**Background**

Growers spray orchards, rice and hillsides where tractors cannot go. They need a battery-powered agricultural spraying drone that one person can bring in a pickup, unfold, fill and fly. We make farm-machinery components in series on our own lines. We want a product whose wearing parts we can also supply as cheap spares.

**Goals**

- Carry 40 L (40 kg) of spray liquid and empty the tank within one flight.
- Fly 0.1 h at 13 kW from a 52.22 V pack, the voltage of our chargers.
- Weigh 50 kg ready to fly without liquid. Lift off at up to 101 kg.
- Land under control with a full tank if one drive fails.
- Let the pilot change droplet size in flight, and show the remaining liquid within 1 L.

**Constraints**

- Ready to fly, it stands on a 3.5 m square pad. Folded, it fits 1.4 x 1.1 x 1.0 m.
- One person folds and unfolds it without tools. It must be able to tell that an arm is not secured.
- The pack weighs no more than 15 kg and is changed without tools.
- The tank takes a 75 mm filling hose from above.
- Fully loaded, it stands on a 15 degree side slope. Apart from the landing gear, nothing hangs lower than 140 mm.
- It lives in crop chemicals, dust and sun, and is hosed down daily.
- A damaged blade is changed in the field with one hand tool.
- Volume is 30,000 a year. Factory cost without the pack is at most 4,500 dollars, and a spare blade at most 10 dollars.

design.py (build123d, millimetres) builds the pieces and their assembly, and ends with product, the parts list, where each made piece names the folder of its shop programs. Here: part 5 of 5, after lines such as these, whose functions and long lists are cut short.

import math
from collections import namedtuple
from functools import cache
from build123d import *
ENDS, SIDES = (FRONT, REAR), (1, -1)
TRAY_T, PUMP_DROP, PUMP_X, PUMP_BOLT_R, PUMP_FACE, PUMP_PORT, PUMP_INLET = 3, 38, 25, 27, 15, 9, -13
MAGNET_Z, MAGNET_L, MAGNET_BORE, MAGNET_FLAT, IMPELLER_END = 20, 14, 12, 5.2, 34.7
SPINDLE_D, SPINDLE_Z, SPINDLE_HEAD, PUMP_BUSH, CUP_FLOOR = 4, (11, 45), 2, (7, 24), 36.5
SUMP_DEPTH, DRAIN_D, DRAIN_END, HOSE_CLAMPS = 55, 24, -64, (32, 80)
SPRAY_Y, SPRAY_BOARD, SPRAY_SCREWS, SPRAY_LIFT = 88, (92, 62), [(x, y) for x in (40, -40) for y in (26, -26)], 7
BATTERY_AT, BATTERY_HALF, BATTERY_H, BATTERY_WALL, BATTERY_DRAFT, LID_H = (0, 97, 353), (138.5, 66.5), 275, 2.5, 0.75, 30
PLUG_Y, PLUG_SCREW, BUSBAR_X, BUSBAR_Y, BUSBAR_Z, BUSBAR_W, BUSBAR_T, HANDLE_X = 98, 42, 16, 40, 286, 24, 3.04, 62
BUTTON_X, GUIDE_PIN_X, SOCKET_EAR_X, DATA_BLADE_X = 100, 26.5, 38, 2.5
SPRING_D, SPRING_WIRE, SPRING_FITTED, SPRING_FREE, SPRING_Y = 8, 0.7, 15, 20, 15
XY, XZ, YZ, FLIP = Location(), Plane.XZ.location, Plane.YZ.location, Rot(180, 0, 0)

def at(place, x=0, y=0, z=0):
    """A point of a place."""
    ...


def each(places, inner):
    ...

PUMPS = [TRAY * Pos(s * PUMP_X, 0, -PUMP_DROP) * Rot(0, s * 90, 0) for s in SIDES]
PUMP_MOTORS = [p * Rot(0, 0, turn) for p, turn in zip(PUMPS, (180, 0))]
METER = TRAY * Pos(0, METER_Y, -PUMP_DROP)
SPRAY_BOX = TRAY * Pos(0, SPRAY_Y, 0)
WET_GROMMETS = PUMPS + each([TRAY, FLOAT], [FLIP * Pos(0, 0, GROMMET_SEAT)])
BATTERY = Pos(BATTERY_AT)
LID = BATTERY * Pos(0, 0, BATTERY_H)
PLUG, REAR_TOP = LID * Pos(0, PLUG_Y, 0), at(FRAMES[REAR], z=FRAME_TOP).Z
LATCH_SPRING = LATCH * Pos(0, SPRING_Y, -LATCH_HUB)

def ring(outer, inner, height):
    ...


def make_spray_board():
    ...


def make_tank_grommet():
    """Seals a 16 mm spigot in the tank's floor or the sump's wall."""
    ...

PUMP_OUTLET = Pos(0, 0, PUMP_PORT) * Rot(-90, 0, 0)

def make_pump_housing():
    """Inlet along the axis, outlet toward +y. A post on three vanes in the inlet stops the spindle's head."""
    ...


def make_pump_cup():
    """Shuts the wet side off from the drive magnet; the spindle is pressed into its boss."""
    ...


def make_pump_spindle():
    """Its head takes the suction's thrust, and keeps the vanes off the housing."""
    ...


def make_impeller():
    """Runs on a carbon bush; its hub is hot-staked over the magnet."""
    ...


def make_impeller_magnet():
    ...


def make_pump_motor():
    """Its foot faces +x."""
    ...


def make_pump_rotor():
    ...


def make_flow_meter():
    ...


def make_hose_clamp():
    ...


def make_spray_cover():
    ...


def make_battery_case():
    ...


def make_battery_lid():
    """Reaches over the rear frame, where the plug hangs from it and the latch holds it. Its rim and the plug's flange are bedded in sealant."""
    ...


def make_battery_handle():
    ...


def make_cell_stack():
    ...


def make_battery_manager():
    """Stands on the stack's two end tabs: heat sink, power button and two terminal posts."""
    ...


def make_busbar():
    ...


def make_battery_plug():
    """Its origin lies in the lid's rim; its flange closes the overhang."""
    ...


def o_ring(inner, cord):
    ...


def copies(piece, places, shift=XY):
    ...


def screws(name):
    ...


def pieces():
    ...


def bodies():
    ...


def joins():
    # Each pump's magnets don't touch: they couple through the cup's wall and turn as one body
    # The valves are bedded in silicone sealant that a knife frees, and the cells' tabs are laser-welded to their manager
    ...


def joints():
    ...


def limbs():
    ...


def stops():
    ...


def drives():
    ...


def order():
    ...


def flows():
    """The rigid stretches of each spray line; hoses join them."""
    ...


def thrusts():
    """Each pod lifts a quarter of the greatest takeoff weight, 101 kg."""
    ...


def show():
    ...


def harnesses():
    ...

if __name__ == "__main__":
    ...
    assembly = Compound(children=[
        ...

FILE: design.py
        *copies(make_tank_grommet(), WET_GROMMETS),  # Tank grommet
        *copies(make_pump_housing(), PUMPS),  # Pump housing
        *copies(o_ring(42, 1.5), PUMPS, Pos(0, 0, PUMP_FACE + 0.575)),  # Pump seal
        *copies(make_pump_cup(), PUMPS),  # Pump cup
        *copies(make_pump_spindle(), PUMPS),  # Pump spindle
        *copies(ring(9, SPINDLE_D + 0.1, 1), PUMPS, Pos(0, 0, CUP_FLOOR - 1)),  # Thrust washer
        *copies(ring(PUMP_BUSH[0], SPINDLE_D + 0.06, PUMP_BUSH[1]), PUMPS, Pos(0, 0, SPINDLE_Z[0] + 0.1)),  # Pump bush
        *copies(make_impeller(), PUMPS),  # Impeller
        *copies(make_impeller_magnet(), PUMPS, Pos(0, 0, MAGNET_Z)),  # Impeller magnet
        *copies(make_pump_motor(), PUMP_MOTORS),  # Pump motor
        *copies(make_pump_rotor(), PUMPS),  # Pump rotor
        METER * make_flow_meter(),  # Flow meter-1
        *copies(ring(12, 7, 58), PUMPS, PUMP_OUTLET * Pos(0, 0, 28)),  # Pump hose
        *copies(make_hose_clamp(), each(PUMPS, [PUMP_OUTLET * Pos(0, 0, z) for z in HOSE_CLAMPS])),  # Hose clamp
        SPRAY_BOX * Pos(0, 0, SPRAY_LIFT) * make_spray_board(),  # Spray board-1
        SPRAY_BOX * make_spray_cover(),  # Spray cover-1
        BATTERY * make_battery_case(),  # Battery case-1
        BATTERY * make_cell_stack(),  # Cell stack-1
        BATTERY * make_battery_manager(),  # Battery manager-1
        *copies(make_busbar(), [BATTERY * Pos(s * BUSBAR_X, (BUSBAR_Y + PLUG_Y) / 2, BUSBAR_Z) for s in SIDES]),  # Busbar
        PLUG * make_battery_plug(),  # Battery plug-1
        LID * Pos(BUTTON_X, 0, LID_H - BATTERY_WALL - 1.6) * ring(22, 14, 2),  # Button gasket-1
        LID * make_battery_lid(),  # Battery lid-1
        LID * Pos(0, 0, LID_H) * XZ * make_battery_handle(),  # Battery handle-1

        *screws("Beam screw"),  # Beam screw
        *screws("Hinge screw"),  # Hinge screw
        *screws("Stop screw"),  # Stop screw
        *screws("Clip screw"),  # Clip screw
        *screws("Guide screw"),  # Guide screw
        *screws("Load cell screw"),  # Load cell screw
        *screws("Board screw"),  # Board screw
        *screws("Lug screw"),  # Lug screw
        *screws("Connector screw"),  # Connector screw
        *screws("Latch screw"),  # Latch screw
        *screws("Socket screw"),  # Socket screw
        *screws("Leg screw"),  # Leg screw
        *screws("Tee screw"),  # Tee screw
        *screws("Crossbar screw"),  # Crossbar screw
        *screws("Pivot screw"),  # Pivot screw
        *screws("Waist screw"),  # Waist screw
        *screws("Motor screw"),  # Motor screw
        *screws("Fan screw"),  # Fan screw
        *screws("Stem screw"),  # Stem screw
        *screws("Stem key screw"),  # Stem key screw
        *screws("Aerial screw"),  # Aerial screw
        *screws("Tray screw"),  # Tray screw
        *screws("Controller screw"),  # Controller screw
        *screws("Barrel screw"),  # Barrel screw
        *screws("Lance screw"),  # Lance screw
        *screws("Atomizer screw"),  # Atomizer screw
        *screws("Deck screw"),  # Deck screw
        *screws("Radar screw"),  # Radar screw
        *screws("Scanner screw"),  # Scanner screw
        *screws("Module screw"),  # Module screw
        *screws("Stereo screw"),  # Stereo screw
        *screws("Lamp screw"),  # Lamp screw
        *screws("Gimbal screw"),  # Gimbal screw
        *screws("Shell screw"),  # Shell screw
        *screws("Rear radar screw"),  # Rear radar screw
        *screws("Pump screw"),  # Pump screw
        *screws("Pump foot screw"),  # Pump foot screw
        *screws("Meter screw"),  # Meter screw
        *screws("Spray cover screw"),  # Spray cover screw
        *screws("Busbar screw"),  # Busbar screw
        *screws("Battery screw"),  # Battery screw
    ])

    product = {
        "name": "Coaxial crop-spraying drone",
        "yearly": 30000,
        "pieces": pieces(),
        "bodies": bodies(),
        "joins": joins(),
        "joints": joints(),
        "limbs": limbs(),
        "stops": stops(),
        "springs": [{"copy": "Latch spring-1", "from": ["frame", at(LATCH_SPRING)], "to": ["battery latch", at(LATCH_SPRING, z=SPRING_FITTED)]}],
        "drives": drives(),
        "tools": [{"on": "Tank-1", "at": [0, -135, 500], "payload_kg": 40}],
        "balances": True,  # in flight, by its rotors' speeds
        "harnesses": harnesses(),
        "order": order(),
        "show": show(),
        "carries": [{"on": ["Tank-1"], "newtons": 392}],
        "spec": {"grams": 50000, "volts": 52.22, "watts": 13000, "run_hours": 0.1, "flows": flows(), "loads": thrusts()},
    }
